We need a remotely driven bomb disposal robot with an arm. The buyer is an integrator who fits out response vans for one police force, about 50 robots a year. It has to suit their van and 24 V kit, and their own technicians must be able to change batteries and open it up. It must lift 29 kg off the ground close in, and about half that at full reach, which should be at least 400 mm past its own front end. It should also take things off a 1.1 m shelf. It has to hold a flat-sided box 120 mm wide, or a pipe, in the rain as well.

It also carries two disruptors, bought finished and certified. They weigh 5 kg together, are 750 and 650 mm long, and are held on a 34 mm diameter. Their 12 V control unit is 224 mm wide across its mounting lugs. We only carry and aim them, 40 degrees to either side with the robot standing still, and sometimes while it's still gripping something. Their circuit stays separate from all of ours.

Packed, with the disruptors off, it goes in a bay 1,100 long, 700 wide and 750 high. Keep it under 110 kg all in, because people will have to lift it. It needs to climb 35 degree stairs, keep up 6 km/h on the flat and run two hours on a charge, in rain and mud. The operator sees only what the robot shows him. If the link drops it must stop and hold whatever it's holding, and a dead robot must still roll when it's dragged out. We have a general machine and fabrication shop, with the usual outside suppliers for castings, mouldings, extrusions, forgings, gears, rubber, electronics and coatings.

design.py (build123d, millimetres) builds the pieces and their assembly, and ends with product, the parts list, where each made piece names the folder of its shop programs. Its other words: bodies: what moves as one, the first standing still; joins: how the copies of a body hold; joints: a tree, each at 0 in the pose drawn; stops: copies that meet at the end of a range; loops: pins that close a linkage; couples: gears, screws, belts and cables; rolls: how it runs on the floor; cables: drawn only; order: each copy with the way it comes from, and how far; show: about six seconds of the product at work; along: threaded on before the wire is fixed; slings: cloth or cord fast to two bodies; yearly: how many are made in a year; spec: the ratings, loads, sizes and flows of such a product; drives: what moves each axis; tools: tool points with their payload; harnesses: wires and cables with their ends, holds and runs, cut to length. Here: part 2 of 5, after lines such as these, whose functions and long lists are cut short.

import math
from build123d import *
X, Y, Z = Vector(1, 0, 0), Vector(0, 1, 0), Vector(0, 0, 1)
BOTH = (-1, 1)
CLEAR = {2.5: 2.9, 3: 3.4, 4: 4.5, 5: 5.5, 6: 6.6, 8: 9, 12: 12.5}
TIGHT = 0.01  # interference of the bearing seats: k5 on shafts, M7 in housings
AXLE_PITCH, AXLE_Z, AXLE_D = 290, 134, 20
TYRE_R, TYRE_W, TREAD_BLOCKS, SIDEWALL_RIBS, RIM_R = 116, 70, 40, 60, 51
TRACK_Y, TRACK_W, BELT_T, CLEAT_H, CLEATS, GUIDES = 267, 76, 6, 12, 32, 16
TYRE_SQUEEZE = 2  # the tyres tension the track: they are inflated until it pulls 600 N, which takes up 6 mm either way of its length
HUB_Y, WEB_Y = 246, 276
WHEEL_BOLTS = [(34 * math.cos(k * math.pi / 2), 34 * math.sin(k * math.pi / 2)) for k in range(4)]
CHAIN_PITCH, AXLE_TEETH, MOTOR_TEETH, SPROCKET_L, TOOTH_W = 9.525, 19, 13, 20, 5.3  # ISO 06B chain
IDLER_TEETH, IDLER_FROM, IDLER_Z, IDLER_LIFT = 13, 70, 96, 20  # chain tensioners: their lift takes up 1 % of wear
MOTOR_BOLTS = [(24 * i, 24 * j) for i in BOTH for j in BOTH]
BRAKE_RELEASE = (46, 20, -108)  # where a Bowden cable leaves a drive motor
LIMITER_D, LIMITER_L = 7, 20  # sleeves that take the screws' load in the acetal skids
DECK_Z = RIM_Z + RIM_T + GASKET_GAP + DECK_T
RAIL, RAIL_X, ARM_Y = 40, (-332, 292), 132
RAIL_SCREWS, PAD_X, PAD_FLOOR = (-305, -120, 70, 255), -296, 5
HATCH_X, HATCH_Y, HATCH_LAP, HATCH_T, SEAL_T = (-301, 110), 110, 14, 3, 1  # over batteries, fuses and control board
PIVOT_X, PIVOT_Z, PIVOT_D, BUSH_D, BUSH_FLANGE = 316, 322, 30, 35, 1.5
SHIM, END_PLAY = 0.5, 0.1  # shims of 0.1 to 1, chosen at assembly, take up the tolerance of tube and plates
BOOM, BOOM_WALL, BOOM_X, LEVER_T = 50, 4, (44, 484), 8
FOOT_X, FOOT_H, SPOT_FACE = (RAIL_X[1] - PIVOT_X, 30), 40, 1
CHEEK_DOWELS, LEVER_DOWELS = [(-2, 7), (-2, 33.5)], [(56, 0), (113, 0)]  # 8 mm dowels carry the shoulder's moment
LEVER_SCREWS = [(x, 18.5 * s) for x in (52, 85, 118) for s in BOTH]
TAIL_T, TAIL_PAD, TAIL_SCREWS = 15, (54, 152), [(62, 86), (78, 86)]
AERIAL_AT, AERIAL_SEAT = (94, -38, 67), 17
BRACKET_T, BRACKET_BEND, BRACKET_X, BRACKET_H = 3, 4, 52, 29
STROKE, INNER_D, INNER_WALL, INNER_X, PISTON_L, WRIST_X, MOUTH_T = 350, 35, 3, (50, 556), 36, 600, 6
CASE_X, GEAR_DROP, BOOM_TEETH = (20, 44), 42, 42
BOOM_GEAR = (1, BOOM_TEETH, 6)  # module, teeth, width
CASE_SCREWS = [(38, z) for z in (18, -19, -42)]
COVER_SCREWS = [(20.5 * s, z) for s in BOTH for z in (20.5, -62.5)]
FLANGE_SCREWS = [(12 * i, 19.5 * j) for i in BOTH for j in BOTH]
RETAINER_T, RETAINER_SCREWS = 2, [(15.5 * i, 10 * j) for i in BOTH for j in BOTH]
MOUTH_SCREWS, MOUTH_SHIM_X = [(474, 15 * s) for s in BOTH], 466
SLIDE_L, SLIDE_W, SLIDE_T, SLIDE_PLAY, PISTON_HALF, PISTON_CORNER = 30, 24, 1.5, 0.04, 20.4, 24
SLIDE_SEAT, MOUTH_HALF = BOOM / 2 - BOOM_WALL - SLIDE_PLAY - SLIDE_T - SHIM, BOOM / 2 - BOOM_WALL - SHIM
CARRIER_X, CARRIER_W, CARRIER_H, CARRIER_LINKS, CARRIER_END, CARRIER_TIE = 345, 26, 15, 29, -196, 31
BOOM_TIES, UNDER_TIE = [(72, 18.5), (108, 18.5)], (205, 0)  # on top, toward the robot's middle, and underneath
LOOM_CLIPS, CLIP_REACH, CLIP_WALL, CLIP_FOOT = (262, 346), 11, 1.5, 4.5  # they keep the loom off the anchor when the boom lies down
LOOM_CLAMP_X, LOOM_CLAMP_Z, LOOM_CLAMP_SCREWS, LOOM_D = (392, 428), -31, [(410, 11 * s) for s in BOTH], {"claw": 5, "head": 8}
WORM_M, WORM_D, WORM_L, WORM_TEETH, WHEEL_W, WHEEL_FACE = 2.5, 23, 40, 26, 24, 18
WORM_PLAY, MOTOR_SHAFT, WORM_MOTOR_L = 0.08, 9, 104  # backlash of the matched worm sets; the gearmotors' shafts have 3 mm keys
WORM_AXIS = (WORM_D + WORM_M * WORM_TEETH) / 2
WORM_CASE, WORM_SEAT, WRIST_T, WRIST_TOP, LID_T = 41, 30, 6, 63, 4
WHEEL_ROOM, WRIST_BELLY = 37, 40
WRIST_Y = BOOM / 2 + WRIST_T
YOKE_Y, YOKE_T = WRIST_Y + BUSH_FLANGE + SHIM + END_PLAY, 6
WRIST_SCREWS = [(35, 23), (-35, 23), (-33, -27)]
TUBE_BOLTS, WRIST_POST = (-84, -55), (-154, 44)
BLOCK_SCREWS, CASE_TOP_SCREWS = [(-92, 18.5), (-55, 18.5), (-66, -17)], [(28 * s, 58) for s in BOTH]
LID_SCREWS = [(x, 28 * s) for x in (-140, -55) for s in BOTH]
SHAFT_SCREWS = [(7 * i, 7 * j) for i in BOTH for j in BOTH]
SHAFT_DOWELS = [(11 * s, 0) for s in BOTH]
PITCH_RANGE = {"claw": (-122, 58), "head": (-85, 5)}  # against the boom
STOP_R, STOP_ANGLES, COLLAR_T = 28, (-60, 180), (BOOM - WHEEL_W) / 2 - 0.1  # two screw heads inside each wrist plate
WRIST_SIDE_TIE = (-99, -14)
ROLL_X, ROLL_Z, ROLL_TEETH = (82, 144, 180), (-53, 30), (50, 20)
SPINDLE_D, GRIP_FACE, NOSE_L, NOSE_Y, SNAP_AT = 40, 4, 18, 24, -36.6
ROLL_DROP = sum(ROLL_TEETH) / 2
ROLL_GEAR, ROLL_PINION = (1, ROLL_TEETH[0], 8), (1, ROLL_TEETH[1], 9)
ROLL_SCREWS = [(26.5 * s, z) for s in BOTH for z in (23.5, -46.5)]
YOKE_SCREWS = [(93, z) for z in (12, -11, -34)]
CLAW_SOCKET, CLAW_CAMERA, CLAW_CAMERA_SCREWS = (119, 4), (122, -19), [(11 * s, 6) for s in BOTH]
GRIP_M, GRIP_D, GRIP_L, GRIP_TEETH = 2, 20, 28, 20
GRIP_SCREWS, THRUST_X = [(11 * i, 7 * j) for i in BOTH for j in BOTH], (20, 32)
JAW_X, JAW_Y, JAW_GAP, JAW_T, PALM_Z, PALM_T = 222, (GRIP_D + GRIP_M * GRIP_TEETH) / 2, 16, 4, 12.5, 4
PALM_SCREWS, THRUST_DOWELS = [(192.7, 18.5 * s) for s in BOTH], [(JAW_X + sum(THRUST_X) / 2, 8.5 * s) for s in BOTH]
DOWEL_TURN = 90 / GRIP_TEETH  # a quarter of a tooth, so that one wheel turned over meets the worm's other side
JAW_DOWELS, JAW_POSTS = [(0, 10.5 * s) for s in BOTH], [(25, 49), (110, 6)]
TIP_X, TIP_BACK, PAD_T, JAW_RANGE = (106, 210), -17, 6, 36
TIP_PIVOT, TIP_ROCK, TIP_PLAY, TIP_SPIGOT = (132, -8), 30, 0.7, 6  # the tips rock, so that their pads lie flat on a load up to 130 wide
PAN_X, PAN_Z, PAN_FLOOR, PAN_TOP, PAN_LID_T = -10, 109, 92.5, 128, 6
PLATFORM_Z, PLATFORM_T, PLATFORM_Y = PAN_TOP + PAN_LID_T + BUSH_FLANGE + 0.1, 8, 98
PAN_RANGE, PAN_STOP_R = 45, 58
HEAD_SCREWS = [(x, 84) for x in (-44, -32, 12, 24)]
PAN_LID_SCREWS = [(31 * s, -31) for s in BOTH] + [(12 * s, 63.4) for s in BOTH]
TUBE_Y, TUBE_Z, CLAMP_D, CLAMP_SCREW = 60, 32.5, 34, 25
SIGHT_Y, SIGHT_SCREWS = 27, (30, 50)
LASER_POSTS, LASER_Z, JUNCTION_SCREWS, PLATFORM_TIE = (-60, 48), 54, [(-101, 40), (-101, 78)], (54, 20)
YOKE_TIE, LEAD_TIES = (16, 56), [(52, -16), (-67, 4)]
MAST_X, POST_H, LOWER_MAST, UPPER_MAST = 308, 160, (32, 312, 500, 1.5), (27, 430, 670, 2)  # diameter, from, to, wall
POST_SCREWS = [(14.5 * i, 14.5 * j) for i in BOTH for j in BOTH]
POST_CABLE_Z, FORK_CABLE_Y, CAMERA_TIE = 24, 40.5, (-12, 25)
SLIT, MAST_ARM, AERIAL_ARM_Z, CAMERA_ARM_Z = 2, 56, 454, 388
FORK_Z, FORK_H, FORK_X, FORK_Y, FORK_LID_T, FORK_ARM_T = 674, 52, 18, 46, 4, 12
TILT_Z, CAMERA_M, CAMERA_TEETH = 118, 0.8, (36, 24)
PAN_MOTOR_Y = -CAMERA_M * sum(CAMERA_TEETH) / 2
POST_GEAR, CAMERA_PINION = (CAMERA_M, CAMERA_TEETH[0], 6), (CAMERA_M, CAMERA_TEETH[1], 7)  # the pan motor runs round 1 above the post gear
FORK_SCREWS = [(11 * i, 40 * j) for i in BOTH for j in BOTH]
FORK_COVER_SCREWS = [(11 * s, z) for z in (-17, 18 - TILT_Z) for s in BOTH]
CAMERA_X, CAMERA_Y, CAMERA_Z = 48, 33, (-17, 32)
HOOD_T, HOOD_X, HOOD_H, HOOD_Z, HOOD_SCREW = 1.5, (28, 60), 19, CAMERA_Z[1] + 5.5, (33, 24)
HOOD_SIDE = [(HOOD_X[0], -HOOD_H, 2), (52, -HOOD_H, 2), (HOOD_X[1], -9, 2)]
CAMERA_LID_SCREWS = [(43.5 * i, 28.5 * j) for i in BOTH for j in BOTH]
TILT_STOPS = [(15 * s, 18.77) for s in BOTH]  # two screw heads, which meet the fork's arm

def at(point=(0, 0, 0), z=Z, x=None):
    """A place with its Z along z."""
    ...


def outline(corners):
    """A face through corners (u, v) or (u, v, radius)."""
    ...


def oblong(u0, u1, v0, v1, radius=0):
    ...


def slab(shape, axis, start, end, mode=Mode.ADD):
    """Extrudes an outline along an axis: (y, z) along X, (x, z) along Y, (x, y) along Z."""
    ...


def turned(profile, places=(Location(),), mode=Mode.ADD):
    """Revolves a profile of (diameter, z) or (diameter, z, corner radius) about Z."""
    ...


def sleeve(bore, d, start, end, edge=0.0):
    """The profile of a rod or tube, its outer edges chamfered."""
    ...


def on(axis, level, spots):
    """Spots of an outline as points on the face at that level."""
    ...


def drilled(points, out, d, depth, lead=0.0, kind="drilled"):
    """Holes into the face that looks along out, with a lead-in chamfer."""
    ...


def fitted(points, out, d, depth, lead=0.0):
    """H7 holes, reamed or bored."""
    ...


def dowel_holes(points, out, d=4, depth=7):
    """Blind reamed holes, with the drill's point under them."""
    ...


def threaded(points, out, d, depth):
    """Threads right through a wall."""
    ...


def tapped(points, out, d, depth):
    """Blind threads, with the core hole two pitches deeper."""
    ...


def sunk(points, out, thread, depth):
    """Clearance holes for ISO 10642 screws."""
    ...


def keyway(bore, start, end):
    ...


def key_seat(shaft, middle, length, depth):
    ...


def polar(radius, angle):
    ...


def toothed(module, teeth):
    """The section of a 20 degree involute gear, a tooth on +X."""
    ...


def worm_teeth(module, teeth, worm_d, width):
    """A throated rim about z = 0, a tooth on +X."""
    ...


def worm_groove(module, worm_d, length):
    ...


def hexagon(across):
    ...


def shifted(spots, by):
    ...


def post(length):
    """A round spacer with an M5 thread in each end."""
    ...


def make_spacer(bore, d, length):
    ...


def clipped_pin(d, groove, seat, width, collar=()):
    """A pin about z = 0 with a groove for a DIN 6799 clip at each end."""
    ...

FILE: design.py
def make_tail_bracket():
    back, top = FOOT_X[1], TAIL_PAD[1]
    with BuildPart() as bracket:
        slab([(back, 2), (back + 15, 2), (back + 15, 44, 4), (82, 44, 8), (92, 90, 12), (70, top, 3), (38, top, 3), (36, 70, 20), (back, 50, 20)], Y, -TAIL_T / 2, TAIL_T / 2)
        slab([(48, 100, 4), (76, 100, 4), (66, 128, 4), (49, 128, 4)], Y, -TAIL_T / 2, TAIL_T / 2, Mode.SUBTRACT)
        drilled([(66, TAIL_T / 2, 62)], Y, 13, TAIL_T)  # takes the pin of the stair outrigger
        threaded(on(Y, TAIL_T / 2, TAIL_SCREWS), Y, 5, TAIL_T)
        drilled([(back + 15, 0, RAIL / 2)], X, CLEAR[8], 15)
        drilled([(back + 15, 0, 33)], X, CLEAR[5], 15)
        tapped([(TAIL_PAD[0], 0, top)], Z, 6, 14)
    return bracket.part


def make_aerial_bracket():
    x, y, z = AERIAL_AT
    wall = -TAIL_T / 2
    with BuildPart() as bracket:
        slab([(wall, z + BRACKET_H), (wall - BRACKET_T, z + BRACKET_H), (wall - BRACKET_T, z, BRACKET_BEND), (y - AERIAL_SEAT, z), (y - AERIAL_SEAT, z - BRACKET_T),
              (wall, z - BRACKET_T, BRACKET_BEND + BRACKET_T)], X, BRACKET_X, x + AERIAL_SEAT)
        drilled(on(Y, wall, TAIL_SCREWS), Y, CLEAR[5], 3)
        drilled([AERIAL_AT], Z, CLEAR[12], 3)
    return bracket.part


# ---------------------------------------------------------------- telescopes

def carrier_screws(x):
    return [(x + 17, 8.5 * s) for s in BOTH]


def make_outer_boom():
    half, inner = BOOM / 2, BOOM / 2 - BOOM_WALL
    with BuildPart() as boom:
        slab(oblong(-half, half, -half, half, 2), X, *BOOM_X)
        slab(oblong(-inner, inner, -inner, inner), X, *BOOM_X, Mode.SUBTRACT)
        for s in BOTH:
            threaded(on(Y, s * half, LEVER_SCREWS), Y * s, 4, BOOM_WALL)
            fitted(on(Y, s * half, LEVER_DOWELS), Y * s, 8, BOOM_WALL)
            drilled(on(Y, s * half, MOUTH_SCREWS), Y * s, CLEAR[4], BOOM_WALL)
        threaded(on(Z, half, carrier_screws(CARRIER_X)), Z, 3, BOOM_WALL)
        threaded(on(Z, half, [(x, s * y) for x, y in BOOM_TIES for s in BOTH] + [(CARRIER_X + CARRIER_TIE, 0)]), Z, 4, BOOM_WALL)
        threaded(on(Z, -half, [UNDER_TIE, *((x, CLIP_REACH) for x in LOOM_CLIPS), *LOOM_CLAMP_SCREWS]), -Z, 4, BOOM_WALL)
    return boom.part


def case_outline():
    return oblong(-BOOM / 2, BOOM / 2, -GEAR_DROP - BOOM / 2, BOOM / 2, 2)


def flange_spots(z):
    """The four screws of a gearmotor's flange as (y, z), about an axis at that height."""
    return [(y, z + up) for up, y in FLANGE_SCREWS]


def make_gear_case():
    back, front = CASE_X
    with BuildPart() as case:
        slab(case_outline(), X, back, front)
        slab(oblong(-22.7, 22.7, -GEAR_DROP - 22.7, 22.7, 22.7), X, back, back + 12, Mode.SUBTRACT)
        fitted([(front, 0, 0)], X, 26 - TIGHT, 8, 0.3)  # 6000 bearing
        fitted([(front, 0, -GEAR_DROP)], X, 32, 2.2, 0.3)  # motor pilot
        drilled([(front, 0, 0), (front, 0, -GEAR_DROP)], X, 22, 12)
        tapped(on(X, front, flange_spots(-GEAR_DROP) + RETAINER_SCREWS), X, 4, 7.5)
        tapped(on(X, back, COVER_SCREWS), -X, 3, 7)
        for s in BOTH:
            tapped(on(Y, s * BOOM / 2, CASE_SCREWS), Y * s, 5, 9.5)
    return case.part


def make_bearing_retainer():  # takes the pull on the lead screw
    with BuildPart() as retainer:
        slab(oblong(-20.5, 20.5, -15, 15, 3), X, 0, RETAINER_T)
        drilled([(RETAINER_T, 0, 0)], X, 22, RETAINER_T)
        drilled(on(X, RETAINER_T, RETAINER_SCREWS), X, CLEAR[4], RETAINER_T)
    return retainer.part


def make_gear_cover():
    with BuildPart() as cover:
        slab(case_outline(), X, -2, 0)
        drilled(on(X, 0, COVER_SCREWS), X, CLEAR[3], 2)
    return cover.part


def spur_gear(module, teeth, width, bore, hub_d=0, length=0):
    slab(toothed(module, teeth), Z, 0, width)
    if hub_d:
        turned(sleeve(0, hub_d, width, length))
    fitted([(0, 0, max(width, length))], Z, bore, max(width, length), 0.3)


def make_boom_gear():
    with BuildPart() as gear:
        spur_gear(*BOOM_GEAR, 8, 14, 11)
        keyway(8, 0, 11)
    return gear.part


def piston_screws(radius):
    return [(Vector(INNER_X[0] + PISTON_L / 2, 0, 0) + way * radius, way) for way in ((Y * i + Z * j).normalized() for i in BOTH for j in BOTH)]


def make_inner_boom():
    with BuildPart() as boom:
        turned(sleeve(INNER_D - 2 * INNER_WALL, INNER_D, *INNER_X), [at(z=X)])
        for point, way in piston_screws(INNER_D / 2):
            drilled([point], way, CLEAR[4], 5)
        drilled([(WRIST_X + x, INNER_D / 2, 0) for x in TUBE_BOLTS], Y, 8.2, INNER_D)
    return boom.part


def four_sides(x, level):
    return [(at(X * x + way * level, way), way) for way in (Y, -Y, Z, -Z)]


def slide_outline(more=0.0):
    return oblong(-SLIDE_L / 2 - more, SLIDE_L / 2 + more, -SLIDE_W / 2 - more, SLIDE_W / 2 + more, 5 + more)


def make_slide_pad():
    with BuildPart() as pad:
        slab(slide_outline(), Z, 0, SLIDE_T)
    return pad.part


def make_slide_shim():
    with BuildPart() as shim:
        slab(slide_outline(), Z, 0, SHIM)
    return shim.part


def make_piston():  # bonded and screwed to the inner boom, which it keeps from rolling
    with BuildPart() as piston:
        slab(oblong(-PISTON_HALF, PISTON_HALF, -PISTON_HALF, PISTON_HALF), X, INNER_X[0], INNER_X[0] + PISTON_L)
        chamfer(piston.edges().filter_by(Axis.X), 2 * PISTON_HALF - PISTON_CORNER * math.sqrt(2))  # the corners clear the screws' tips
        for place, way in four_sides(INNER_X[0] + PISTON_L / 2, SLIDE_SEAT):
            extrude(place * outline(slide_outline(0.05)), amount=SLIDE_T + SHIM, dir=way, mode=Mode.SUBTRACT)
        drilled([(INNER_X[0] + PISTON_L, 0, 0)], X, INNER_D + 0.2, PISTON_L, 0.5)
        for point, way in piston_screws(PISTON_CORNER):
            sunk([point], way, 4, 8)
    return piston.part


def make_mouth_bearing():
    start, end = INNER_X[0] + PISTON_L + STROKE, BOOM_X[1] + MOUTH_T
    with BuildPart() as bearing:
        slab(oblong(-MOUTH_HALF, MOUTH_HALF, -MOUTH_HALF, MOUTH_HALF, 2), X, start, BOOM_X[1])
        slab(oblong(-BOOM / 2, BOOM / 2, -BOOM / 2, BOOM / 2, 2), X, BOOM_X[1], end)
        fitted([(start, 0, 0)], -X, INNER_D + 0.25, end - start, 0.8)
        for s in BOTH:
            tapped(on(Y, s * MOUTH_HALF, MOUTH_SCREWS), Y * s, 4, 7)
    return bearing.part


# ---------------------------------------------------------------- wrists

TUBE_BLOCK_X = BOOM_X[1] + MOUTH_T - WRIST_X


def make_tube_block():
    with BuildPart() as block:
        slab(oblong(-BOOM / 2, BOOM / 2, -22, 22, 2), X, TUBE_BLOCK_X, -WORM_CASE - 1)
        fitted([(TUBE_BLOCK_X, 0, 0)], -X, INNER_D + 0.2, -TUBE_BLOCK_X, 0.8)
        drilled([(x, BOOM / 2, 0) for x in TUBE_BOLTS], Y, 8.2, BOOM)
        for s in BOTH:
            tapped(on(Y, s * BOOM / 2, BLOCK_SCREWS), Y * s, 3, 6)
    return block.part


def worm_room():
    """The pocket for a worm wheel and its worm, about the wheel's axis."""
    r, top = WHEEL_ROOM, WORM_AXIS + 15.5
    return [(-r, -r, r), (r, -r, r), (r, 12, 12), (24, 29, 8), (24, top, 7), (-24, top, 7), (-24, 29, 8), (-r, 12, 12)]


def make_worm_case():
    with BuildPart() as case:
        slab([(-WORM_CASE, -WRIST_BELLY, 14), (WORM_CASE, -WRIST_BELLY, WRIST_BELLY), (WORM_CASE, WRIST_TOP), (-WORM_CASE, WRIST_TOP)], Y, -BOOM / 2, BOOM / 2)
        slab(worm_room(), Y, -BOOM / 2, BOOM / 2, Mode.SUBTRACT)
        for s in BOTH:
            fitted([(s * WORM_CASE, 0, WORM_AXIS)], X * s, 32 - TIGHT, WORM_CASE, 0.4)  # 7002 bearings, face to face between cap and motor
            tapped(on(X, s * WORM_CASE, flange_spots(WORM_AXIS)), X * s, 4, 8)
            tapped(on(Y, s * BOOM / 2, WRIST_SCREWS), Y * s, 5, 12)
            tapped(on(Y, s * BOOM / 2, CASE_TOP_SCREWS), Y * s, 3, 5)
    return case.part


def make_worm():
    tip = WORM_SEAT + 8.8
    half = [(WORM_D + 2 * WORM_M, WORM_L / 2), (17.6, WORM_L / 2), (17.6, WORM_SEAT), (15 + TIGHT, WORM_SEAT), (15 + TIGHT, tip - 0.5), (14, tip), (0, tip)]
    with BuildPart() as worm:
        turned([(d, -z) for d, z in half[::-1]] + half)
        fitted([(0, 0, -tip)], -Z, MOTOR_SHAFT, 22, 0.3)
        keyway(MOTOR_SHAFT, -tip, 20 - tip)
        worm_groove(WORM_M, WORM_D, WORM_L)
    return worm.part


def make_worm_wheel():
    with BuildPart() as wheel:
        worm_teeth(WORM_M, WORM_TEETH, WORM_D, WHEEL_FACE)
        turned(sleeve(0, 44, -WHEEL_W / 2, WHEEL_W / 2))
        fitted([(0, 0, WHEEL_W / 2)], Z, PIVOT_D, WHEEL_W, 0.5)
        keyway(PIVOT_D, -WHEEL_W / 2, WHEEL_W / 2)
    return wheel.part


def motor_flange():
    """The flange of the 32 mm gearmotors behind z = 0, its pilot ring before it."""
    slab(oblong(-16.5, 16.5, -24, 24, 4), Z, -4, 0)
    turned(sleeve(27, 31.9, 0, 2))
    drilled(on(Z, 0, FLANGE_SCREWS), Z, CLEAR[4], 4)


def make_worm_cap():
    with BuildPart() as cap:
        motor_flange()
    return cap.part


def wrist_stops():
    return [tuple(polar(STOP_R, math.radians(angle)))[:2] for angle in STOP_ANGLES]


def wrist_plate(side):
    out, face = Y * side, side * WRIST_T
    slab([(-163, 31, 4), (TUBE_BLOCK_X, 31, 6), (TUBE_BLOCK_X, -24, 4), (-52, -24, 10), (-36, -WRIST_BELLY, 14), (44, -WRIST_BELLY, WRIST_BELLY), (44, WRIST_TOP, 2), (-163, WRIST_TOP, 2)], Y, 0, face)
    fitted([(0, face, 0)], out, BUSH_D, WRIST_T, 0.3)
    sunk(on(Y, face, WRIST_SCREWS), out, 5, WRIST_T)
    drilled([(x, face, 0) for x in TUBE_BOLTS], out, 8.2, WRIST_T)
    threaded(on(Y, face, wrist_stops()), out, 6, WRIST_T)
    threaded(on(Y, face, [WRIST_SIDE_TIE]), out, 4, WRIST_T)
    drilled(on(Y, face, BLOCK_SCREWS + CASE_TOP_SCREWS), out, CLEAR[3], WRIST_T)
    drilled(on(Y, face, [WRIST_POST]), out, CLEAR[5], WRIST_T)
    tapped([(x, face / 2, WRIST_TOP) for x, y in LID_SCREWS if y > 0], Z, 3, 7)


def make_left_wrist_plate():
    with BuildPart() as plate:
        wrist_plate(1)
    return plate.part


def make_right_wrist_plate():
    with BuildPart() as plate:
        wrist_plate(-1)
    return plate.part


def make_wrist_post():
    with BuildPart() as spacer:
        post(BOOM)
    return spacer.part


def make_wrist_lid():
    with BuildPart() as lid:
        slab([(CARRIER_END - 6, -15, 3), (-163, -WRIST_Y, 3), (-WORM_CASE + 8, -WRIST_Y, 2), (-WORM_CASE + 8, WRIST_Y, 2), (-163, WRIST_Y, 3), (CARRIER_END - 6, 15, 3)], Z, 0, LID_T)
        drilled(on(Z, LID_T, LID_SCREWS), Z, CLEAR[3], LID_T)
        threaded(on(Z, LID_T, carrier_screws(CARRIER_END)), Z, 3, LID_T)
        threaded([(CARRIER_END + CARRIER_TIE, 0, LID_T)], Z, 4, LID_T)
        slab(oblong(-114, -86, 9, 23, 7), Z, 0, LID_T, Mode.SUBTRACT)  # way for the motor's leads
    return lid.part


def shaft_end(level, out):
    """Four screws hold a yoke or the platform on, and two dowels carry the torque."""
    tapped(on(Z, level, SHAFT_SCREWS), out, 5, 12)
    dowel_holes([(v, u, level) for u, v in SHAFT_DOWELS], out)


def make_wrist_shaft():
    with BuildPart() as shaft:
        turned(sleeve(0, PIVOT_D - 0.05, -YOKE_Y, YOKE_Y, 0.6))
        key_seat(PIVOT_D, 0, 45, 4)
        for s in BOTH:
            shaft_end(s * YOKE_Y, Z * s)
    return shaft.part


def stop_collar(arm):
    """Keyed beside a worm wheel, it centres the wheel; its lug meets a stop screw at each end of the range."""
    low, high = (stop - 90 - end for stop, end in zip(STOP_ANGLES, PITCH_RANGE[arm]))
    way = Edge.make_three_point_arc(*(polar(STOP_R, math.radians(angle)) for angle in (high + 1, 180, low - 1)))
    with BuildSketch(mode=Mode.PRIVATE) as section:
        Circle(STOP_R + 2.5)
        SlotArc(way, 11, mode=Mode.SUBTRACT)
    slab(section.sketch.face(), Z, 0, COLLAR_T)
    fitted([(0, 0, COLLAR_T)], Z, PIVOT_D, COLLAR_T, 0.3)
    keyway(PIVOT_D, 0, COLLAR_T)


def make_claw_stop_collar():
    with BuildPart() as collar:
        stop_collar("claw")
    return collar.part


def make_head_stop_collar():
    with BuildPart() as collar:
        stop_collar("head")
    return collar.part


# ---------------------------------------------------------------- claw

def make_claw_yoke():
    with BuildPart() as yoke:
        slab([(-23, -19, 20), (62, -46, 20), (101, -46, 3), (101, 24, 3), (-23, 24, 22)], Y, 0, YOKE_T)
        drilled(on(Y, YOKE_T, SHAFT_SCREWS + YOKE_SCREWS), Y, CLEAR[5], YOKE_T)
        fitted(on(Y, YOKE_T, SHAFT_DOWELS), Y, 4, YOKE_T)
    return yoke.part


def roll_outline():
    return oblong(-YOKE_Y, YOKE_Y, *ROLL_Z, 5)


def make_roll_housing():
    back, front, _ = ROLL_X
    with BuildPart() as housing:
        slab(roll_outline(), X, back, front)
        slab(oblong(-24, 24, ROLL_Z[0] + 3, ROLL_Z[1] - 3, 13), X, back, front - 5, Mode.SUBTRACT)
        drilled([(front, 0, 0)], X, 45, 5)
        fitted([(front, 0, -ROLL_DROP)], X, 14, 5)
        sunk([(front, 11 * s, -ROLL_DROP) for s in BOTH], X, 3, 5)
        tapped(on(X, front, ROLL_SCREWS), X, 5, 12)
        tapped(on(X, back, ROLL_SCREWS), -X, 3, 7)
        for s in BOTH:
            threaded(on(Y, s * YOKE_Y, YOKE_SCREWS), Y * s, 5, 10)
        threaded(on(Y, YOKE_Y, [CLAW_SOCKET]), Y, 16, 10)  # M16x1.5
        fitted(on(Y, -YOKE_Y, [CLAW_CAMERA]), -Y, 10, 10)
        threaded(on(Y, -YOKE_Y, shifted(CLAW_CAMERA_SCREWS, CLAW_CAMERA)), -Y, 4, 10)
    return housing.part


def make_roll_head():
    _, back, front = ROLL_X
    with BuildPart() as head:
        slab(roll_outline(), X, back, front)
        slab([(-27, 27, 27), (-27, -16, 20), (-12, -48, 10), (12, -48, 10), (27, -16, 20), (27, 27, 27)], X, back, back + 10, Mode.SUBTRACT)
        fitted([(front, 0, 0)], X, 52 - TIGHT, 7, 0.4)  # 71808 bearings back to back: they bear on the axis 40 apart
        fitted([(back + 10, 0, 0)], -X, 52 - TIGHT, 7)
        drilled([(front, 0, 0)], X, 49, front - back - 10)
        drilled(on(X, front, ROLL_SCREWS), X, CLEAR[5], front - back)
        drilled(on(X, front, ROLL_SCREWS), X, 9.2, 7)
    return head.part


def roll_cover(thickness, can):
    slab(roll_outline(), X, -thickness, 0)
    drilled([(0, 0, -ROLL_DROP)], X, can, thickness)
    drilled(on(X, 0, ROLL_SCREWS + [(9 * s, 0) for s in BOTH]), X, CLEAR[3], thickness)


def make_roll_cover():
    with BuildPart() as cover:
        roll_cover(2, 28)
    return cover.part


def make_roll_gasket():  # its lip closes round the motor's can
    with BuildPart() as gasket:
        roll_cover(SEAL_T, 26.4)
    return gasket.part


SPINDLE_PROFILE = [(32.4, -39), (SPINDLE_D - 1, -39), (SPINDLE_D + TIGHT, -38.5), (SPINDLE_D + TIGHT, SNAP_AT), (38.5, SNAP_AT), (38.5, SNAP_AT + 1.6),
                   (SPINDLE_D + TIGHT, SNAP_AT + 1.6), (SPINDLE_D + TIGHT, 0), (43, 0), (43, 1), (52, 1), (52, NOSE_L - 0.5), (51, NOSE_L), (12, NOSE_L),
                   (12, GRIP_FACE + 2.2), (14, GRIP_FACE + 2.2), (14, GRIP_FACE), (32.4, GRIP_FACE)]


def make_roll_spindle():  # holds the grip motor; the sides of its nose stop the open jaws
    with BuildPart() as spindle:
        turned(SPINDLE_PROFILE)
        for s in BOTH:
            slab(oblong(-30, 30, s * PALM_Z, s * 30), Z, GRIP_FACE + 2, NOSE_L, Mode.SUBTRACT)
            slab(oblong(s * NOSE_Y, s * 30, -30, 30), Z, GRIP_FACE + 2, NOSE_L, Mode.SUBTRACT)
        drilled(on(Z, NOSE_L, GRIP_SCREWS), Z, CLEAR[3], NOSE_L - GRIP_FACE)
        drilled(on(Z, NOSE_L, GRIP_SCREWS), Z, 6, 4)
        threaded([(y, PALM_Z, x - ROLL_X[2]) for x, y in PALM_SCREWS], Y, 6, 2 * PALM_Z)
    return spindle.part


def make_roll_gear():  # pressed on the spindle
    with BuildPart() as gear:
        spur_gear(*ROLL_GEAR, SPINDLE_D - 0.06, 43.4, 9)
    return gear.part


def make_roll_pinion():
    with BuildPart() as gear:
        spur_gear(*ROLL_PINION, MOTOR_SHAFT)
        keyway(MOTOR_SHAFT, 0, ROLL_PINION[2])
    return gear.part


def make_palm_plate():
    half = [(ROLL_X[2] + GRIP_FACE + 2.2, 26, 2), (JAW_X - 8, 42, 12), (JAW_X + 12, 40, 10), (JAW_X + THRUST_X[1] + 2, 14, 5)]
    with BuildPart() as plate:
        slab(half + [(x, -y, r) for x, y, r in half[::-1]], Z, 0, PALM_T)
        drilled(on(Z, PALM_T, PALM_SCREWS), Z, CLEAR[6], PALM_T)
        fitted(on(Z, PALM_T, THRUST_DOWELS), Z, 6, PALM_T)
        fitted([(JAW_X, s * JAW_Y, PALM_T) for s in BOTH], Z, 8, PALM_T)
    return plate.part


def make_grip_worm():
    top, half, back, collar = GRIP_D + 2 * GRIP_M, GRIP_L / 2, ROLL_X[2] + NOSE_L + 1.1 - JAW_X, THRUST_X[0] - 4.1
    with BuildPart() as worm:
        turned([(0, back), (14.8, back), (14.8, -half), (top, -half), (top, half), (14.8, half), (14.8, collar), (7.96, collar), (7.96, 30.5), (7, 31), (0, 31)])
        fitted([(0, 0, back)], -Z, MOTOR_SHAFT, 19, 0.3)
        keyway(MOTOR_SHAFT, back, back + 18)
        worm_groove(GRIP_M, GRIP_D, GRIP_L)
    return worm.part


def make_thrust_block():  # takes the worm's 5 kN into the palm plates
    back, front = (JAW_X + x for x in THRUST_X)
    with BuildPart() as block:
        slab(oblong(back, front, -14, 14, 2), Z, -PALM_Z, PALM_Z)
        fitted([(back, 0, 0)], -X, 8, front - back, 0.4)
        fitted(on(Z, PALM_Z, THRUST_DOWELS), Z, 6, 2 * PALM_Z)
    return block.part


def make_jaw_wheel():
    with BuildPart() as wheel:
        worm_teeth(GRIP_M, GRIP_TEETH, GRIP_D, JAW_GAP)
        fitted([(0, 0, JAW_GAP / 2)], Z, 8, JAW_GAP, 0.3)
        fitted(on(Z, JAW_GAP / 2, [tuple(polar(y, math.radians(DOWEL_TURN)))[:2] for _, y in JAW_DOWELS]), Z, 4, JAW_GAP)
    return wheel.part


def make_jaw_plate():
    heel = [(*tuple(Vector(x, NOSE_Y - JAW_Y + 0.02).rotate(Axis.Z, -JAW_RANGE))[:2], 2) for x in (-33, -16.6)]  # meets the spindle's nose
    knee = Vector(TIP_PIVOT[0] - (TIP_PIVOT[1] - TIP_BACK) * math.tan(math.radians(TIP_ROCK / 2)), TIP_BACK)  # the tip stops on the edges to either side
    throat = knee - polar(94, math.radians(-TIP_ROCK))
    with BuildPart() as jaw:
        slab([(-17, -17, 16), (17, -17, 15), (18, 8, 10), (throat.X, throat.Y, 40), (knee.X, knee.Y, 24), (148, TIP_BACK, 2), (148, -2, 6), (122, 4, 20),
              (78, 42, 60), (24, 60, 9), (-10, 42, 30), *heel], Z, 0, JAW_T)
        slab([(-17, 19, 2), (1, 18, 2), (9, 21, 2), (-4, 35, 2)], Z, 0, JAW_T, Mode.SUBTRACT)
        slab([(2, 39, 2), (18, 21, 2), (31, 29, 2), (13, 45, 2)], Z, 0, JAW_T, Mode.SUBTRACT)
        slab([(32, 38, 2), (40, 30, 2), (58, 30, 2), (54, 42, 2), (37, 48, 2)], Z, 0, JAW_T, Mode.SUBTRACT)
        slab([(61, 40, 2), (65, 27, 2), (96, 9, 2), (100, 14, 2), (75, 35, 2)], Z, 0, JAW_T, Mode.SUBTRACT)
        fitted([(0, 0, JAW_T)], Z, 8, JAW_T)
        fitted(on(Z, JAW_T, JAW_DOWELS), Z, 4, JAW_T)
        fitted(on(Z, JAW_T, [TIP_PIVOT]), Z, TIP_SPIGOT, JAW_T)
        drilled(on(Z, JAW_T, JAW_POSTS), Z, CLEAR[4], JAW_T)
    return jaw.part


def make_jaw_pin():
    with BuildPart() as pin:
        clipped_pin(7.95, 6, PALM_Z + PALM_T + 0.1, 0.75)
    return pin.part


def make_jaw_post():
    with BuildPart() as spacer:
        turned(sleeve(0, 10, 0, JAW_GAP, 0.4))
        threaded([(0, 0, JAW_GAP)], Z, 4, JAW_GAP)
    return spacer.part


def make_tip_pin():
    half = [(7.95, JAW_GAP / 2), (TIP_SPIGOT - 0.03, JAW_GAP / 2), (TIP_SPIGOT - 0.03, JAW_GAP / 2 + JAW_T - 0.3), (0, JAW_GAP / 2 + JAW_T - 0.3)]
    with BuildPart() as pin:
        turned([(d, -z) for d, z in half[::-1]] + half)
        threaded([(0, 0, half[-1][1])], Z, 4, 2 * half[-1][1])
    return pin.part


def make_jaw_tip():
    (root, point), (x, y), half = TIP_X, TIP_PIVOT, JAW_GAP / 2 - TIP_PLAY
    with BuildPart() as tip:
        slab([(root, -17, 3), (point, -15, 3), (point, 15, 3), (root, 17, 3)], Y, PAD_T - JAW_Y, TIP_BACK)
        slab(oblong(x - 10, x + 10, -half, half, 2), Y, TIP_BACK, y + 8)
        fitted([(x, y, half)], Z, 8, 2 * half)
    return tip.part


def make_jaw_pad():
    root, point, notch, half = TIP_X[0] + 1, TIP_X[1] - 1, TIP_PIVOT[0], 14.5
    vee = lambda middle, width, depth: [(middle - width / 2, -JAW_Y), (middle + width / 2, -JAW_Y), (middle, depth - JAW_Y)]
    with BuildPart() as pad:
        slab(oblong(root, point, 0.1 - JAW_Y, PAD_T - JAW_Y), Z, -half, half)
        slab(vee(notch, 28, 4), Z, -half, half, Mode.SUBTRACT)
        for x in (notch - 20, *range(notch + 20, point - 1, 6)):
            slab(vee(x, 2.4, 1.6), Z, -half, half, Mode.SUBTRACT)
        for z in (-7, 0, 7):
            slab([(y, across) for across, y in vee(z, 2.4, 1.4)], X, root, point, Mode.SUBTRACT)
    return pad.part


# ---------------------------------------------------------------- payload head

def make_head_yoke():
    with BuildPart() as yoke:
        slab([(26, -24, 22), (31, 90, 2), (-110, 90, 3), (-110, 30, 5), (-42, 30, 10), (-22, -24, 22)], Y, 0, YOKE_T)
        slab(oblong(-88, -56, 44, 76, 8), Y, 0, YOKE_T, Mode.SUBTRACT)
        drilled(on(Y, YOKE_T, SHAFT_SCREWS + HEAD_SCREWS), Y, CLEAR[5], YOKE_T)
        fitted(on(Y, YOKE_T, SHAFT_DOWELS), Y, 4, YOKE_T)
        threaded(on(Y, YOKE_T, [*JUNCTION_SCREWS, YOKE_TIE]), Y, 4, YOKE_T)
    return yoke.part


def pan_outline():
    return [(-WORM_CASE, -WORM_CASE, 12), (WORM_CASE, -WORM_CASE, 12), (WORM_CASE, WORM_AXIS + 24), (-WORM_CASE, WORM_AXIS + 24)]


def make_pan_housing():
    with BuildPart() as housing:
        slab(pan_outline(), Z, 90, PAN_TOP)
        slab(oblong(-WORM_CASE + 1, WORM_CASE - 1, -YOKE_Y, YOKE_Y), Z, 78, 90)
        slab(worm_room(), Z, PAN_FLOOR, PAN_TOP, Mode.SUBTRACT)
        fitted([(0, 0, PAN_FLOOR)], Z, BUSH_D, 8)
        tapped(on(Z, PAN_TOP, PAN_LID_SCREWS), Z, 4, 8)
        for s in BOTH:
            fitted([(s * WORM_CASE, WORM_AXIS, PAN_Z)], X * s, 32 - TIGHT, WORM_CASE, 0.4)  # 7002 bearings, face to face between cap and motor
            tapped(on(X, s * WORM_CASE, shifted(flange_spots(PAN_Z), (WORM_AXIS, 0))), X * s, 4, 8)
            tapped(on(Y, s * YOKE_Y, shifted(HEAD_SCREWS, (-PAN_X, 0))), Y * s, 5, 12)
    return housing.part


def make_pan_lid():
    with BuildPart() as lid:
        slab(pan_outline(), Z, 0, PAN_LID_T)
        fitted([(0, 0, PAN_LID_T)], Z, BUSH_D, PAN_LID_T, 0.3)
        sunk(on(Z, PAN_LID_T, PAN_LID_SCREWS), Z, 4, PAN_LID_T)
    return lid.part


def pan_shaft_profile():
    d, collar, top = PIVOT_D - 0.05, PAN_FLOOR + BUSH_FLANGE + 0.1 - PAN_Z, PLATFORM_Z - PAN_Z
    return [(0, collar - 7.5), (d - 1.2, collar - 7.5), (d, collar - 6.9), (d, collar), (38, collar), (38, -WHEEL_W / 2), (d, -WHEEL_W / 2), (d, top - 0.6), (d - 1.2, top), (0, top)]


def make_pan_shaft():
    with BuildPart() as shaft:
        turned(pan_shaft_profile())
        key_seat(PIVOT_D, 0, 22, 4)
        shaft_end(PLATFORM_Z - PAN_Z, Z)
    return shaft.part


def make_pan_spacer():
    return make_spacer(PIVOT_D + 0.2, 38, PAN_TOP - PAN_Z - WHEEL_W / 2 - 0.1)


def saddle_screws():
    return [(0, s * TUBE_Y + 15 * k) for s in BOTH for k in BOTH]


def sight_screws():
    return [(x, s * TUBE_Y + SIGHT_Y) for s in BOTH for x in SIGHT_SCREWS]


def pan_stops():
    """Two screw heads under the platform, which meet the sides of the pan lid."""
    x, y, _ = polar(PAN_STOP_R, math.acos((WORM_CASE + 4.27) / PAN_STOP_R) - math.radians(PAN_RANGE))
    return [(s * x, y) for s in BOTH]


def make_platform():
    with BuildPart() as platform:
        slab([(-76, -PLATFORM_Y, 3), (64, -PLATFORM_Y, 3), (64, PLATFORM_Y, 6), (-30, PLATFORM_Y, 20), (-76, 40, 30)], Z, 0, PLATFORM_T)
        slab(oblong(-62, -26, -78, -30, 8), Z, 0, PLATFORM_T, Mode.SUBTRACT)
        drilled(on(Z, PLATFORM_T, SHAFT_SCREWS), Z, CLEAR[5], PLATFORM_T)
        fitted(on(Z, PLATFORM_T, SHAFT_DOWELS), Z, 4, PLATFORM_T)
        threaded(on(Z, PLATFORM_T, pan_stops()), Z, 5, PLATFORM_T)
        sunk(on(Z, 0, saddle_screws()), -Z, 6, PLATFORM_T)
        sunk(on(Z, 0, sight_screws()), -Z, 4, PLATFORM_T)
        threaded(on(Z, PLATFORM_T, [PLATFORM_TIE, *LEAD_TIES]), Z, 4, PLATFORM_T)
        tapped([(x + 6 * s, -PLATFORM_Y, PLATFORM_T / 2) for x in LASER_POSTS for s in BOTH], -Y, 4, 10)
    return platform.part


def make_saddle():
    with BuildPart() as saddle:
        slab(oblong(-32, 32, -TUBE_Z, -1, 1), X, -14, 14)
        drilled([(14, 0, 0)], X, CLAMP_D, 28)
        tapped([(0, 15 * s, -TUBE_Z) for s in BOTH], -Z, 6, 10)
        tapped([(0, CLAMP_SCREW * s, -1) for s in BOTH], Z, 6, 14)
    return saddle.part


def make_clamp_cap():
    with BuildPart() as cap:
        slab([(-32, 1), (32, 1), (32, 14, 2), (18, 14, 3.5), (11, 24, 10), (-11, 24, 10), (-18, 14, 3.5), (-32, 14, 2)], X, -10, 10)
        drilled([(10, 0, 0)], X, CLAMP_D, 20)
        drilled([(0, CLAMP_SCREW * s, 14) for s in BOTH], Z, CLEAR[6], 13)
    return cap.part


def make_laser_bracket():
    with BuildPart() as bracket:
        slab(oblong(-12.5, 12.5, -3, LASER_Z + 14, 2), Y, -4, 0)
        drilled([(6 * s, 0, z) for s in BOTH for z in (PLATFORM_T / 2, LASER_Z - 24, LASER_Z - 12, LASER_Z)], Y, CLEAR[4], 4)
    return bracket.part


# ---------------------------------------------------------------- mast

def make_mast_post():
    socket = DECK_Z + POST_H - LOWER_MAST[1]
    with BuildPart() as mast_post:
        turned([(30, 0), (51, 0), (52, 0.5), (52, POST_H - 2), (48, POST_H), (33.2, POST_H), (32.2, POST_H - 0.5), (32.2, POST_H - socket), (30, POST_H - socket)])
        tapped(on(Z, 0, POST_SCREWS), -Z, 5, 10)
        threaded([(-26, 0, POST_H - z) for z in (15, 45)], -X, 6, 15)
        drilled([(26, 0, POST_CABLE_Z)], X, 12, 20)  # way for the camera's cable
    return mast_post.part


def mast_tube(d, start, end, wall):
    turned(sleeve(d - 2 * wall, d, 0, end - start))


def make_lower_mast():
    with BuildPart() as tube:
        mast_tube(*LOWER_MAST)
    return tube.part


def make_upper_mast():
    d, start, end, _ = UPPER_MAST
    with BuildPart() as tube:
        mast_tube(*UPPER_MAST)
        drilled([(d / 2, 0, end - start - 30)], X, CLEAR[3], d)
    return tube.part


def make_mast_sleeve():
    with BuildPart() as guide:
        turned(sleeve(UPPER_MAST[0] + 0.06, LOWER_MAST[0] - 2 * LOWER_MAST[3] - 0.4, 0, 40, 0.2))
    return guide.part


def make_mast_clamp():
    with BuildPart() as clamp:
        slab([(-20, -20, 20), (12, -20, 16), (20, -9, 4.5), (34, -9, 2), (34, 9, 2), (20, 9, 4.5), (12, 20, 16), (-20, 20, 20)], Z, -18, 18)
        drilled([(0, 0, 18)], Z, UPPER_MAST[0], 36)
        drilled([(0, 0, -18)], -Z, LOWER_MAST[0], 18, 0.5)
        for z in (-9, 9):
            drilled([(27, -9, z)], -Y, CLEAR[5], 9)
            threaded([(27, 9, z)], Y, 5, 9)
        slab(oblong(0, 40, -SLIT / 2, SLIT / 2), Z, -18, 18, Mode.SUBTRACT)
    return clamp.part

def make_mast_arm():
    with BuildPart() as arm:
        slab([(-34, -10, 2), (-20, -10, 3), (-12, -23, 14), (14, -23, 20), (28, -14, 10), (MAST_ARM + 14, -14, 14), (MAST_ARM + 14, 14, 14), (28, 14, 10), (14, 23, 20),
              (-12, 23, 14), (-20, 10, 3), (-34, 10, 2)], Z, 0, 10)
        drilled([(0, 0, 10)], Z, LOWER_MAST[0], 10, 0.5)
        drilled([(MAST_ARM, 0, 10)], Z, CLEAR[12], 10)
        drilled([(-27, -10, 5)], -Y, CLEAR[5], 10)
        threaded([(-27, 10, 5)], Y, 5, 10)
        slab(oblong(-40, 0, -SLIT / 2, SLIT / 2), Z, 0, 10, Mode.SUBTRACT)
    return arm.part


PAN_POST_PROFILE = [(12.5, -42), (21.8, -42), (22.7, -41.5), (22.7, -4), (27, -4), (27, -1), (23, -1), (23, 0), (20 + TIGHT, 0), (20 + TIGHT, 26.5), (19, 27), (12.5, 27)]


def make_pan_post():
    with BuildPart() as pan_post:
        turned(PAN_POST_PROFILE)
        threaded([(12, 0, -34)], X, 3, 24)
    return pan_post.part


def make_post_gear():  # pressed on the post
    with BuildPart() as gear:
        spur_gear(*POST_GEAR, 19.96, 23.4, 8)
    return gear.part


def make_camera_pinion():
    with BuildPart() as gear:
        spur_gear(*CAMERA_PINION, 6)
        keyway(6, 0, 7)
    return gear.part


def fork_outline():
    return oblong(-FORK_X, FORK_X, -FORK_Y, FORK_Y, 2)


def make_fork_base():
    with BuildPart() as base:
        slab(fork_outline(), Z, 0, FORK_H)
        slab([(-16, -36.5, 4.4), (16, -36.5, 4.4), (16, 26, 6), (4.5, 36, 4.5), (4.5, 44, 4.5), (-4.5, 44, 4.5), (-4.5, 36, 4.5), (-16, 26, 6)], Z, 17, FORK_H, Mode.SUBTRACT)
        fitted([(0, 0, 17)], Z, 32 - TIGHT, 7)  # 6804 bearings
        fitted([(0, 0, 0)], -Z, 32 - TIGHT, 7, 0.4)
        drilled([(0, 0, 0)], -Z, 29, 17)
        drilled(on(Z, 0, FORK_SCREWS), -Z, CLEAR[4], FORK_H)
        drilled(on(Z, 0, FORK_SCREWS), -Z, 8, 14)
        for s in BOTH:
            threaded(on(Y, s * FORK_Y, shifted(FORK_COVER_SCREWS[2:], (0, TILT_Z))), Y * s, 3, 4.5)
    return base.part


def make_fork_lid():
    with BuildPart() as lid:
        slab(fork_outline(), Z, 0, FORK_LID_T)
        drilled(on(Z, FORK_LID_T, FORK_SCREWS), Z, CLEAR[4], FORK_LID_T)
        sunk([(9 * s, PAN_MOTOR_Y, FORK_LID_T) for s in BOTH], Z, 3, FORK_LID_T)
        drilled([(0, FORK_CABLE_Y, FORK_LID_T)], Z, 7, FORK_LID_T)
    return lid.part


FORK_ARM_H = TILT_Z - FORK_H - FORK_LID_T


def fork_arm_outline(height):
    return [(-16, -height), (16, -height), (16, 16, 16), (-16, 16, 16)]


def make_fork_arm():
    with BuildPart() as arm:
        slab(fork_arm_outline(FORK_ARM_H), Y, -FORK_ARM_T, 0)
        slab([(-6.5, -FORK_ARM_H), (6.5, -FORK_ARM_H), (6.5, 9, 6), (-6.5, 9, 6)], Y, -8, 0, Mode.SUBTRACT)  # way for the wires
        fitted([(0, -FORK_ARM_T, 0)], -Y, 12, 4, 0.3)
        tapped([(11 * s, -FORK_ARM_T / 2, -FORK_ARM_H) for s in BOTH], -Z, 4, 10)
        tapped(on(Y, 0, FORK_COVER_SCREWS[:2]), Y, 3, 7.5)
    return arm.part


def make_fork_cover():
    with BuildPart() as cover:
        slab(fork_arm_outline(TILT_Z), Y, 0, 1.5)
        drilled(on(Y, 1.5, FORK_COVER_SCREWS), Y, CLEAR[3], 1.5)
    return cover.part


def make_trunnion():
    with BuildPart() as trunnion:
        turned([(9, 0), (11.4, 0), (12 + TIGHT, 0.3), (12 + TIGHT, 5.4), (12.04, 5.8), (12.04, 9.7), (11.4, 10), (9, 10), (8, 9.5), (8, 0.5)])
    return trunnion.part


def make_tilt_hub():
    with BuildPart() as hub:
        turned(sleeve(6, 12.04, 0, 10, 0.3))
        keyway(6, 0, 10)
    return hub.part


def camera_room():
    return oblong(4 - CAMERA_X, CAMERA_X - 5, 6 - CAMERA_Y, CAMERA_Y - 6, 8.5)


def make_camera_case():
    low, high = CAMERA_Z
    with BuildPart() as case:
        slab(oblong(-CAMERA_X, CAMERA_X, -CAMERA_Y, CAMERA_Y, 3), Z, low, high)
        slab(camera_room(), Z, low + 4, high, Mode.SUBTRACT)
        tapped(on(Z, high, CAMERA_LID_SCREWS), Z, 3, 7)
        drilled([(CAMERA_X, 0, 9)], X, 38.4, 2.2)  # window
        drilled([(CAMERA_X, 0, 9)], X, 30, 5)
        fitted([(0, CAMERA_Y, 0)], Y, 21 - TIGHT, 5, 0.3)  # 6801 bearing
        drilled([(0, CAMERA_Y, 0)], Y, 17, 6)
        drilled([(0, -CAMERA_Y, 0)], -Y, 8, 6)
        sunk([(9 * s, -CAMERA_Y, 0) for s in BOTH], -Y, 3, 6)
        threaded(on(Y, CAMERA_Y, [CAMERA_TIE]), Y, 4, 6)
        threaded(on(Y, -CAMERA_Y, TILT_STOPS), -Y, 3, 6)
        sunk([(27, 10 * s, low) for s in BOTH], -Z, 3, 4)
        for s in BOTH:
            threaded(on(Y, s * CAMERA_Y, [HOOD_SCREW]), Y * s, 3, 6)
    return case.part


def make_camera_lid():
    with BuildPart() as lid:
        slab(oblong(-CAMERA_X, CAMERA_X, -CAMERA_Y, CAMERA_Y, 3), Z, 0, 3)
        sunk(on(Z, 3, CAMERA_LID_SCREWS), Z, 3, 3)
    return lid.part


def make_camera_gasket():
    with BuildPart() as gasket:
        slab(oblong(-CAMERA_X, CAMERA_X, -CAMERA_Y, CAMERA_Y, 3), Z, 0, SEAL_T)
        slab(camera_room(), Z, 0, SEAL_T, Mode.SUBTRACT)
        drilled(on(Z, SEAL_T, CAMERA_LID_SCREWS), Z, CLEAR[3], SEAL_T)
    return gasket.part


def make_sun_hood():
    out = CAMERA_Y + HOOD_T
    with BuildPart() as hood:
        slab([(-out, -HOOD_H), (-CAMERA_Y, -HOOD_H), (-CAMERA_Y, 0, HOOD_T), (CAMERA_Y, 0, HOOD_T), (CAMERA_Y, -HOOD_H), (out, -HOOD_H),
              (out, HOOD_T, 2 * HOOD_T), (-out, HOOD_T, 2 * HOOD_T)], X, *HOOD_X)
        slab([(HOOD_X[0], 5), *HOOD_SIDE, (HOOD_X[1], 5)], Y, -out, out, Mode.INTERSECT)
        drilled(on(Y, out, shifted([HOOD_SCREW], (0, -HOOD_Z))), Y, CLEAR[3], 2 * out)
    return hood.part


# ---------------------------------------------------------------- standard parts

SCREW_STANDARDS = {"Cap screw": "ISO4762", "Button screw": "ISO7380", "Sunk screw": "ISO10642", "Hex bolt": "ISO4017", "Set screw": "ISO4026",
                   "Button seal screw": "ISO7380", "Sunk seal screw": "ISO10642"}
CAP_HEADS, BUTTON_HEADS = {3: 5.5, 4: 7, 5: 8.5, 6: 10, 8: 13}, {3: 5.7, 4: 7.6, 5: 9.5, 6: 10.5, 8: 14}
STUD_L = 3.5
BEARINGS = {6204: (20, 47, 14), 6000: (10, 26, 8), 7002: (15, 32, 9), 71808: (40, 52, 7), 6804: (20, 32, 7), 6801: (12, 21, 5)}


def make_screw(kind, d, length):
    tip = [(0, -length), (0.8 * d, -length), (d, 0.1 * d - length)]
    cap, button = CAP_HEADS[d], BUTTON_HEADS[d]
    head = {"Cap screw": [(d, 0), (cap, 0), (cap, 0.9 * d), (0.9 * cap, d), (0, d)],
            "Button screw": [(d, 0), (button, 0), (0.94 * button, 0.2 * d), (0.8 * d, 0.55 * d), (0, 0.55 * d)],
            "Sunk screw": [(d, -0.62 * d), (2.24 * d, 0), (0, 0)]}.get(kind, [(d, 0), (0, 0)])
    with BuildPart() as screw:
        turned(tip + head)
        if kind == "Hex bolt":
            slab(hexagon(cap), Z, 0, 0.66 * d)
        else:
            slab(hexagon(d * {"Cap screw": 0.8, "Set screw": 0.5}.get(kind, 0.6)), Z, head[-1][1] - 0.4 * d, head[-1][1], Mode.SUBTRACT)
    return screw.part


def make_nut(d, across, height, collar=0):
    with BuildPart() as nut:
        slab(hexagon(across), Z, 0, height)
        turned(sleeve(0, across - 1, 0, height + collar))
        drilled([(0, 0, 0)], -Z, d, height + collar)
    return nut.part


def make_ring(bore, d, width):
    with BuildPart() as ring:
        turned(sleeve(bore, d, 0, width))
    return ring.part


def make_limiter():
    with BuildPart() as limiter:
        turned([(5.3, -LIMITER_L), (LIMITER_D, -LIMITER_L), (LIMITER_D, 0), (10, 0), (10, 1), (5.3, 1)])
    return limiter.part


def make_rest_pad():
    with BuildPart() as pad:
        turned([(CLEAR[6], 0), (32, 0), (32, 10), (28, 12), (14, 12), (14, PAD_FLOOR), (CLEAR[6], PAD_FLOOR)])
    return pad.part


def make_thumb_screw():
    with BuildPart() as screw:
        turned([(0, -12), (5, -12), (6, -11.5), (6, 0), (13, 0), (14, 0.5), (14, 7.5), (13, 8), (0, 8)])
    return screw.part


def make_bearing(size, outer):
    bore, d, width = BEARINGS[size]
    between = bore + 0.32 * (d - bore)
    return make_ring(between + 0.1, d, width) if outer else make_ring(bore, between, width)


def make_clip(groove, d, thickness):
    with BuildPart() as clip:
        turned(sleeve(groove, d, 0, thickness))
        slab(oblong(0, d, -0.42 * groove, 0.42 * groove), Z, 0, thickness, Mode.SUBTRACT)
    return clip.part


def make_snap_ring():
    with BuildPart() as snap_ring:
        turned(sleeve(38.5, 43.1, 0, 1.5))
        slab(oblong(0, 30, -1.5, 1.5), Z, 0, 1.5, Mode.SUBTRACT)
    return snap_ring.part


def make_rivet():
    with BuildPart() as rivet:
        turned([(0, -11.6), (6, -10.7), (10.5, -8), (6, -8), (6, 0), (10.5, 0), (6, 2.7), (0, 3.6)])
    return rivet.part


def make_key(width, height, length):
    with BuildPart() as key:
        slab(oblong(-width / 2, width / 2, -length / 2, length / 2, width / 2), X, 0, height)
    return key.part


def make_slot_nut(d):
    with BuildPart() as nut:
        slab([(-3.9, -1), (-3.9, -4.3), (-6.8, -4.3), (-6.8, -9.5), (6.8, -9.5), (6.8, -4.3), (3.9, -4.3), (3.9, -1)], X, -11, 11)
        drilled([(0, 0, 0)], Z, d, 10)
    return nut.part


def make_eye_bolt():
    with BuildPart() as eye:
        turned([(0, -15), (8, -15), (8, 0), (20, 0), (18, 6), (11, 9), (7, 19), (0, 19)])
        with Locations(at((0, 0, 31), Y)):
            Torus(13, 4)
    return eye.part


def make_tie_mount():
    with BuildPart() as mount:
        slab([(-7, 0), (7, 0), (5, 5.5), (-5, 5.5)], Y, -4.5, 4.5)
        slab(oblong(-2.8, 2.8, 1.8, 3.8), Y, -5, 5, Mode.SUBTRACT)
        turned(sleeve(0, 4, -STUD_L, 0))
    return mount.part


def make_knob():
    with BuildPart() as knob:
        turned([(0, -25), (6, -25), (6, 0), (11, 0), (12, 17), (44, 20), (44, 27), (36, 30), (0, 30)])
        drilled([polar(25, k * math.tau / 5) + Z * 30 for k in range(5)], Z, 17, 15)
    return knob.part


# ---------------------------------------------------------------- bought units

def make_tyre():
    d = 2 * (TYRE_R + TYRE_SQUEEZE)
    side = [(2 * RIM_R, 27), (122, 27), (140, 33), (170, TYRE_W / 2), (200, 34), (218, 31), (d, 16), (d, 9), (d - 7, 8), (d - 7, 6), (d, 5)]
    notch = Pos(0, -2.5, 0) * (Plane.XZ * outline([(92, 36), (95, 31.5), (106, 28), (113, 15), (120, 15), (120, 36)]))
    with BuildPart() as tyre:
        turned(side + [(d, -z) for d, z in side[::-1]])
        cutter = Solid.extrude(notch, Y * 5)
        add([Rot(0, 0, 360 * k / TREAD_BLOCKS) * Rot(flip, 0, 0) * cutter for k in range(TREAD_BLOCKS) for flip in (0, 180)], mode=Mode.SUBTRACT)
        with Locations((0, 0, TYRE_W / 2)), PolarLocations(83, SIDEWALL_RIBS):  # the ribbed band of the outer sidewall
            Box(13, 3.5, 3, mode=Mode.SUBTRACT)
    return tyre.part


def make_rim():
    web, d = WEB_Y - TRACK_Y, 2 * RIM_R
    lip = [(d - 4, 29, 4), (116, 29), (120, 32), (122, 31), (122, 27), (d, 27)]
    with BuildPart() as rim:
        turned([(32.2, web), (32.2, web + 4), (d - 4, web + 4, 6), *lip, *((p[0], -p[1], *p[2:]) for p in lip[::-1]), (d - 4, web, 5)])
        drilled(on(Z, web + 4, WHEEL_BOLTS), Z, 8.5, 4)
    return rim.part


def pitch_radius(teeth):
    return CHAIN_PITCH / 2 / math.sin(math.pi / teeth)


def chain_teeth(teeth, middle):
    radius, step = pitch_radius(teeth), math.tau / teeth
    corners = [(*tuple(polar(r, (k + part) * step))[:2], *rest) for k in range(teeth) for r, part, *rest in ((radius + 2.2, -0.43), (radius - 6.6, 0, 2.6), (radius + 2.2, 0.43))]
    slab(corners, Z, middle - TOOTH_W / 2, middle + TOOTH_W / 2)


def make_sprocket(teeth, bore, hub, middle):
    with BuildPart() as sprocket:
        chain_teeth(teeth, middle)
        turned([(0, 0), (hub, 0), (hub, SPROCKET_L - 1), (28, SPROCKET_L - 1), (28, SPROCKET_L), (0, SPROCKET_L)])
        drilled([(0, 0, SPROCKET_L)], Z, bore, SPROCKET_L, 0.5)
        keyway(bore, 0, SPROCKET_L)
    return sprocket.part


def make_idler_sprocket():
    with BuildPart() as sprocket:
        chain_teeth(IDLER_TEETH, 0)
        turned(sleeve(0, 28, -4, 4, 0.5))
        drilled([(0, 0, 4)], Z, 20.1, 8)
    return sprocket.part


def make_chain(span, teeth, links):
    """A roller chain from an axle's sprocket at the origin to another at +X, over its idler; the rollers that lie in the teeth are left out"""
    a, b, c = map(pitch_radius, (AXLE_TEETH, teeth, IDLER_TEETH))
    near, far, idler = Vector(), X * span, Vector(span - IDLER_FROM, IDLER_Z - AXLE_Z)
    lean = math.acos((a - b) / span)
    onto = math.atan2(idler.Y, idler.X) - math.acos((a + c) / idler.length)
    off = math.atan2(idler.Y, -IDLER_FROM) + math.acos((b + c) / (idler - far).length)

    def loop(more):
        wraps = (near, a + more, (lean, math.pi, onto)), (idler, more - c, (onto, (onto + off) / 2, off)), (far, b + more, (off, 0, lean))
        arcs = [[centre + polar(radius, angle) for angle in angles] for centre, radius, angles in wraps]
        return Wire([edge for arc, following in zip(arcs, arcs[1:] + arcs[:1]) for edge in (Edge.make_three_point_arc(*arc), Edge.make_line(arc[2], following[0]))])

    line = loop(0)
    pins = [p for p in (line @ (k / links) for k in range(links)) if all((p - centre).length > radius + 6 for centre, radius in ((near, a), (far, b), (idler, c)))]
    with BuildPart() as chain:
        for s in BOTH:
            slab(Face(loop(3.8), [loop(-3.8)]), Z, s * (TOOTH_W / 2 + 0.1), s * 5)
        turned(sleeve(0, 6.35, -6, 6), [Pos(p) for p in pins])
    return chain.part


def make_drive_motor():
    with BuildPart() as motor:  # two planetary stages, flat brushless motor and brake
        turned([(20.1, -25), (20.1, 4), (30, 4), (30, 0), (82, 0), (82, -52), (98, -54), (98, -96), (76, -98), (76, -116), (72, -118), (0, -118), (0, -25)])
        drilled(on(Z, 0, MOTOR_BOLTS), Z, 6, 13)
        up, stop, level = BRAKE_RELEASE
        for y in (3 - stop, 0, stop - 3):  # the brake's release lever between two cable stops, so that one motor fits left and right
            slab(oblong(28, up + 4, y - 3, y + 3, 1), Z, level - 4, level + 4)
    return motor.part
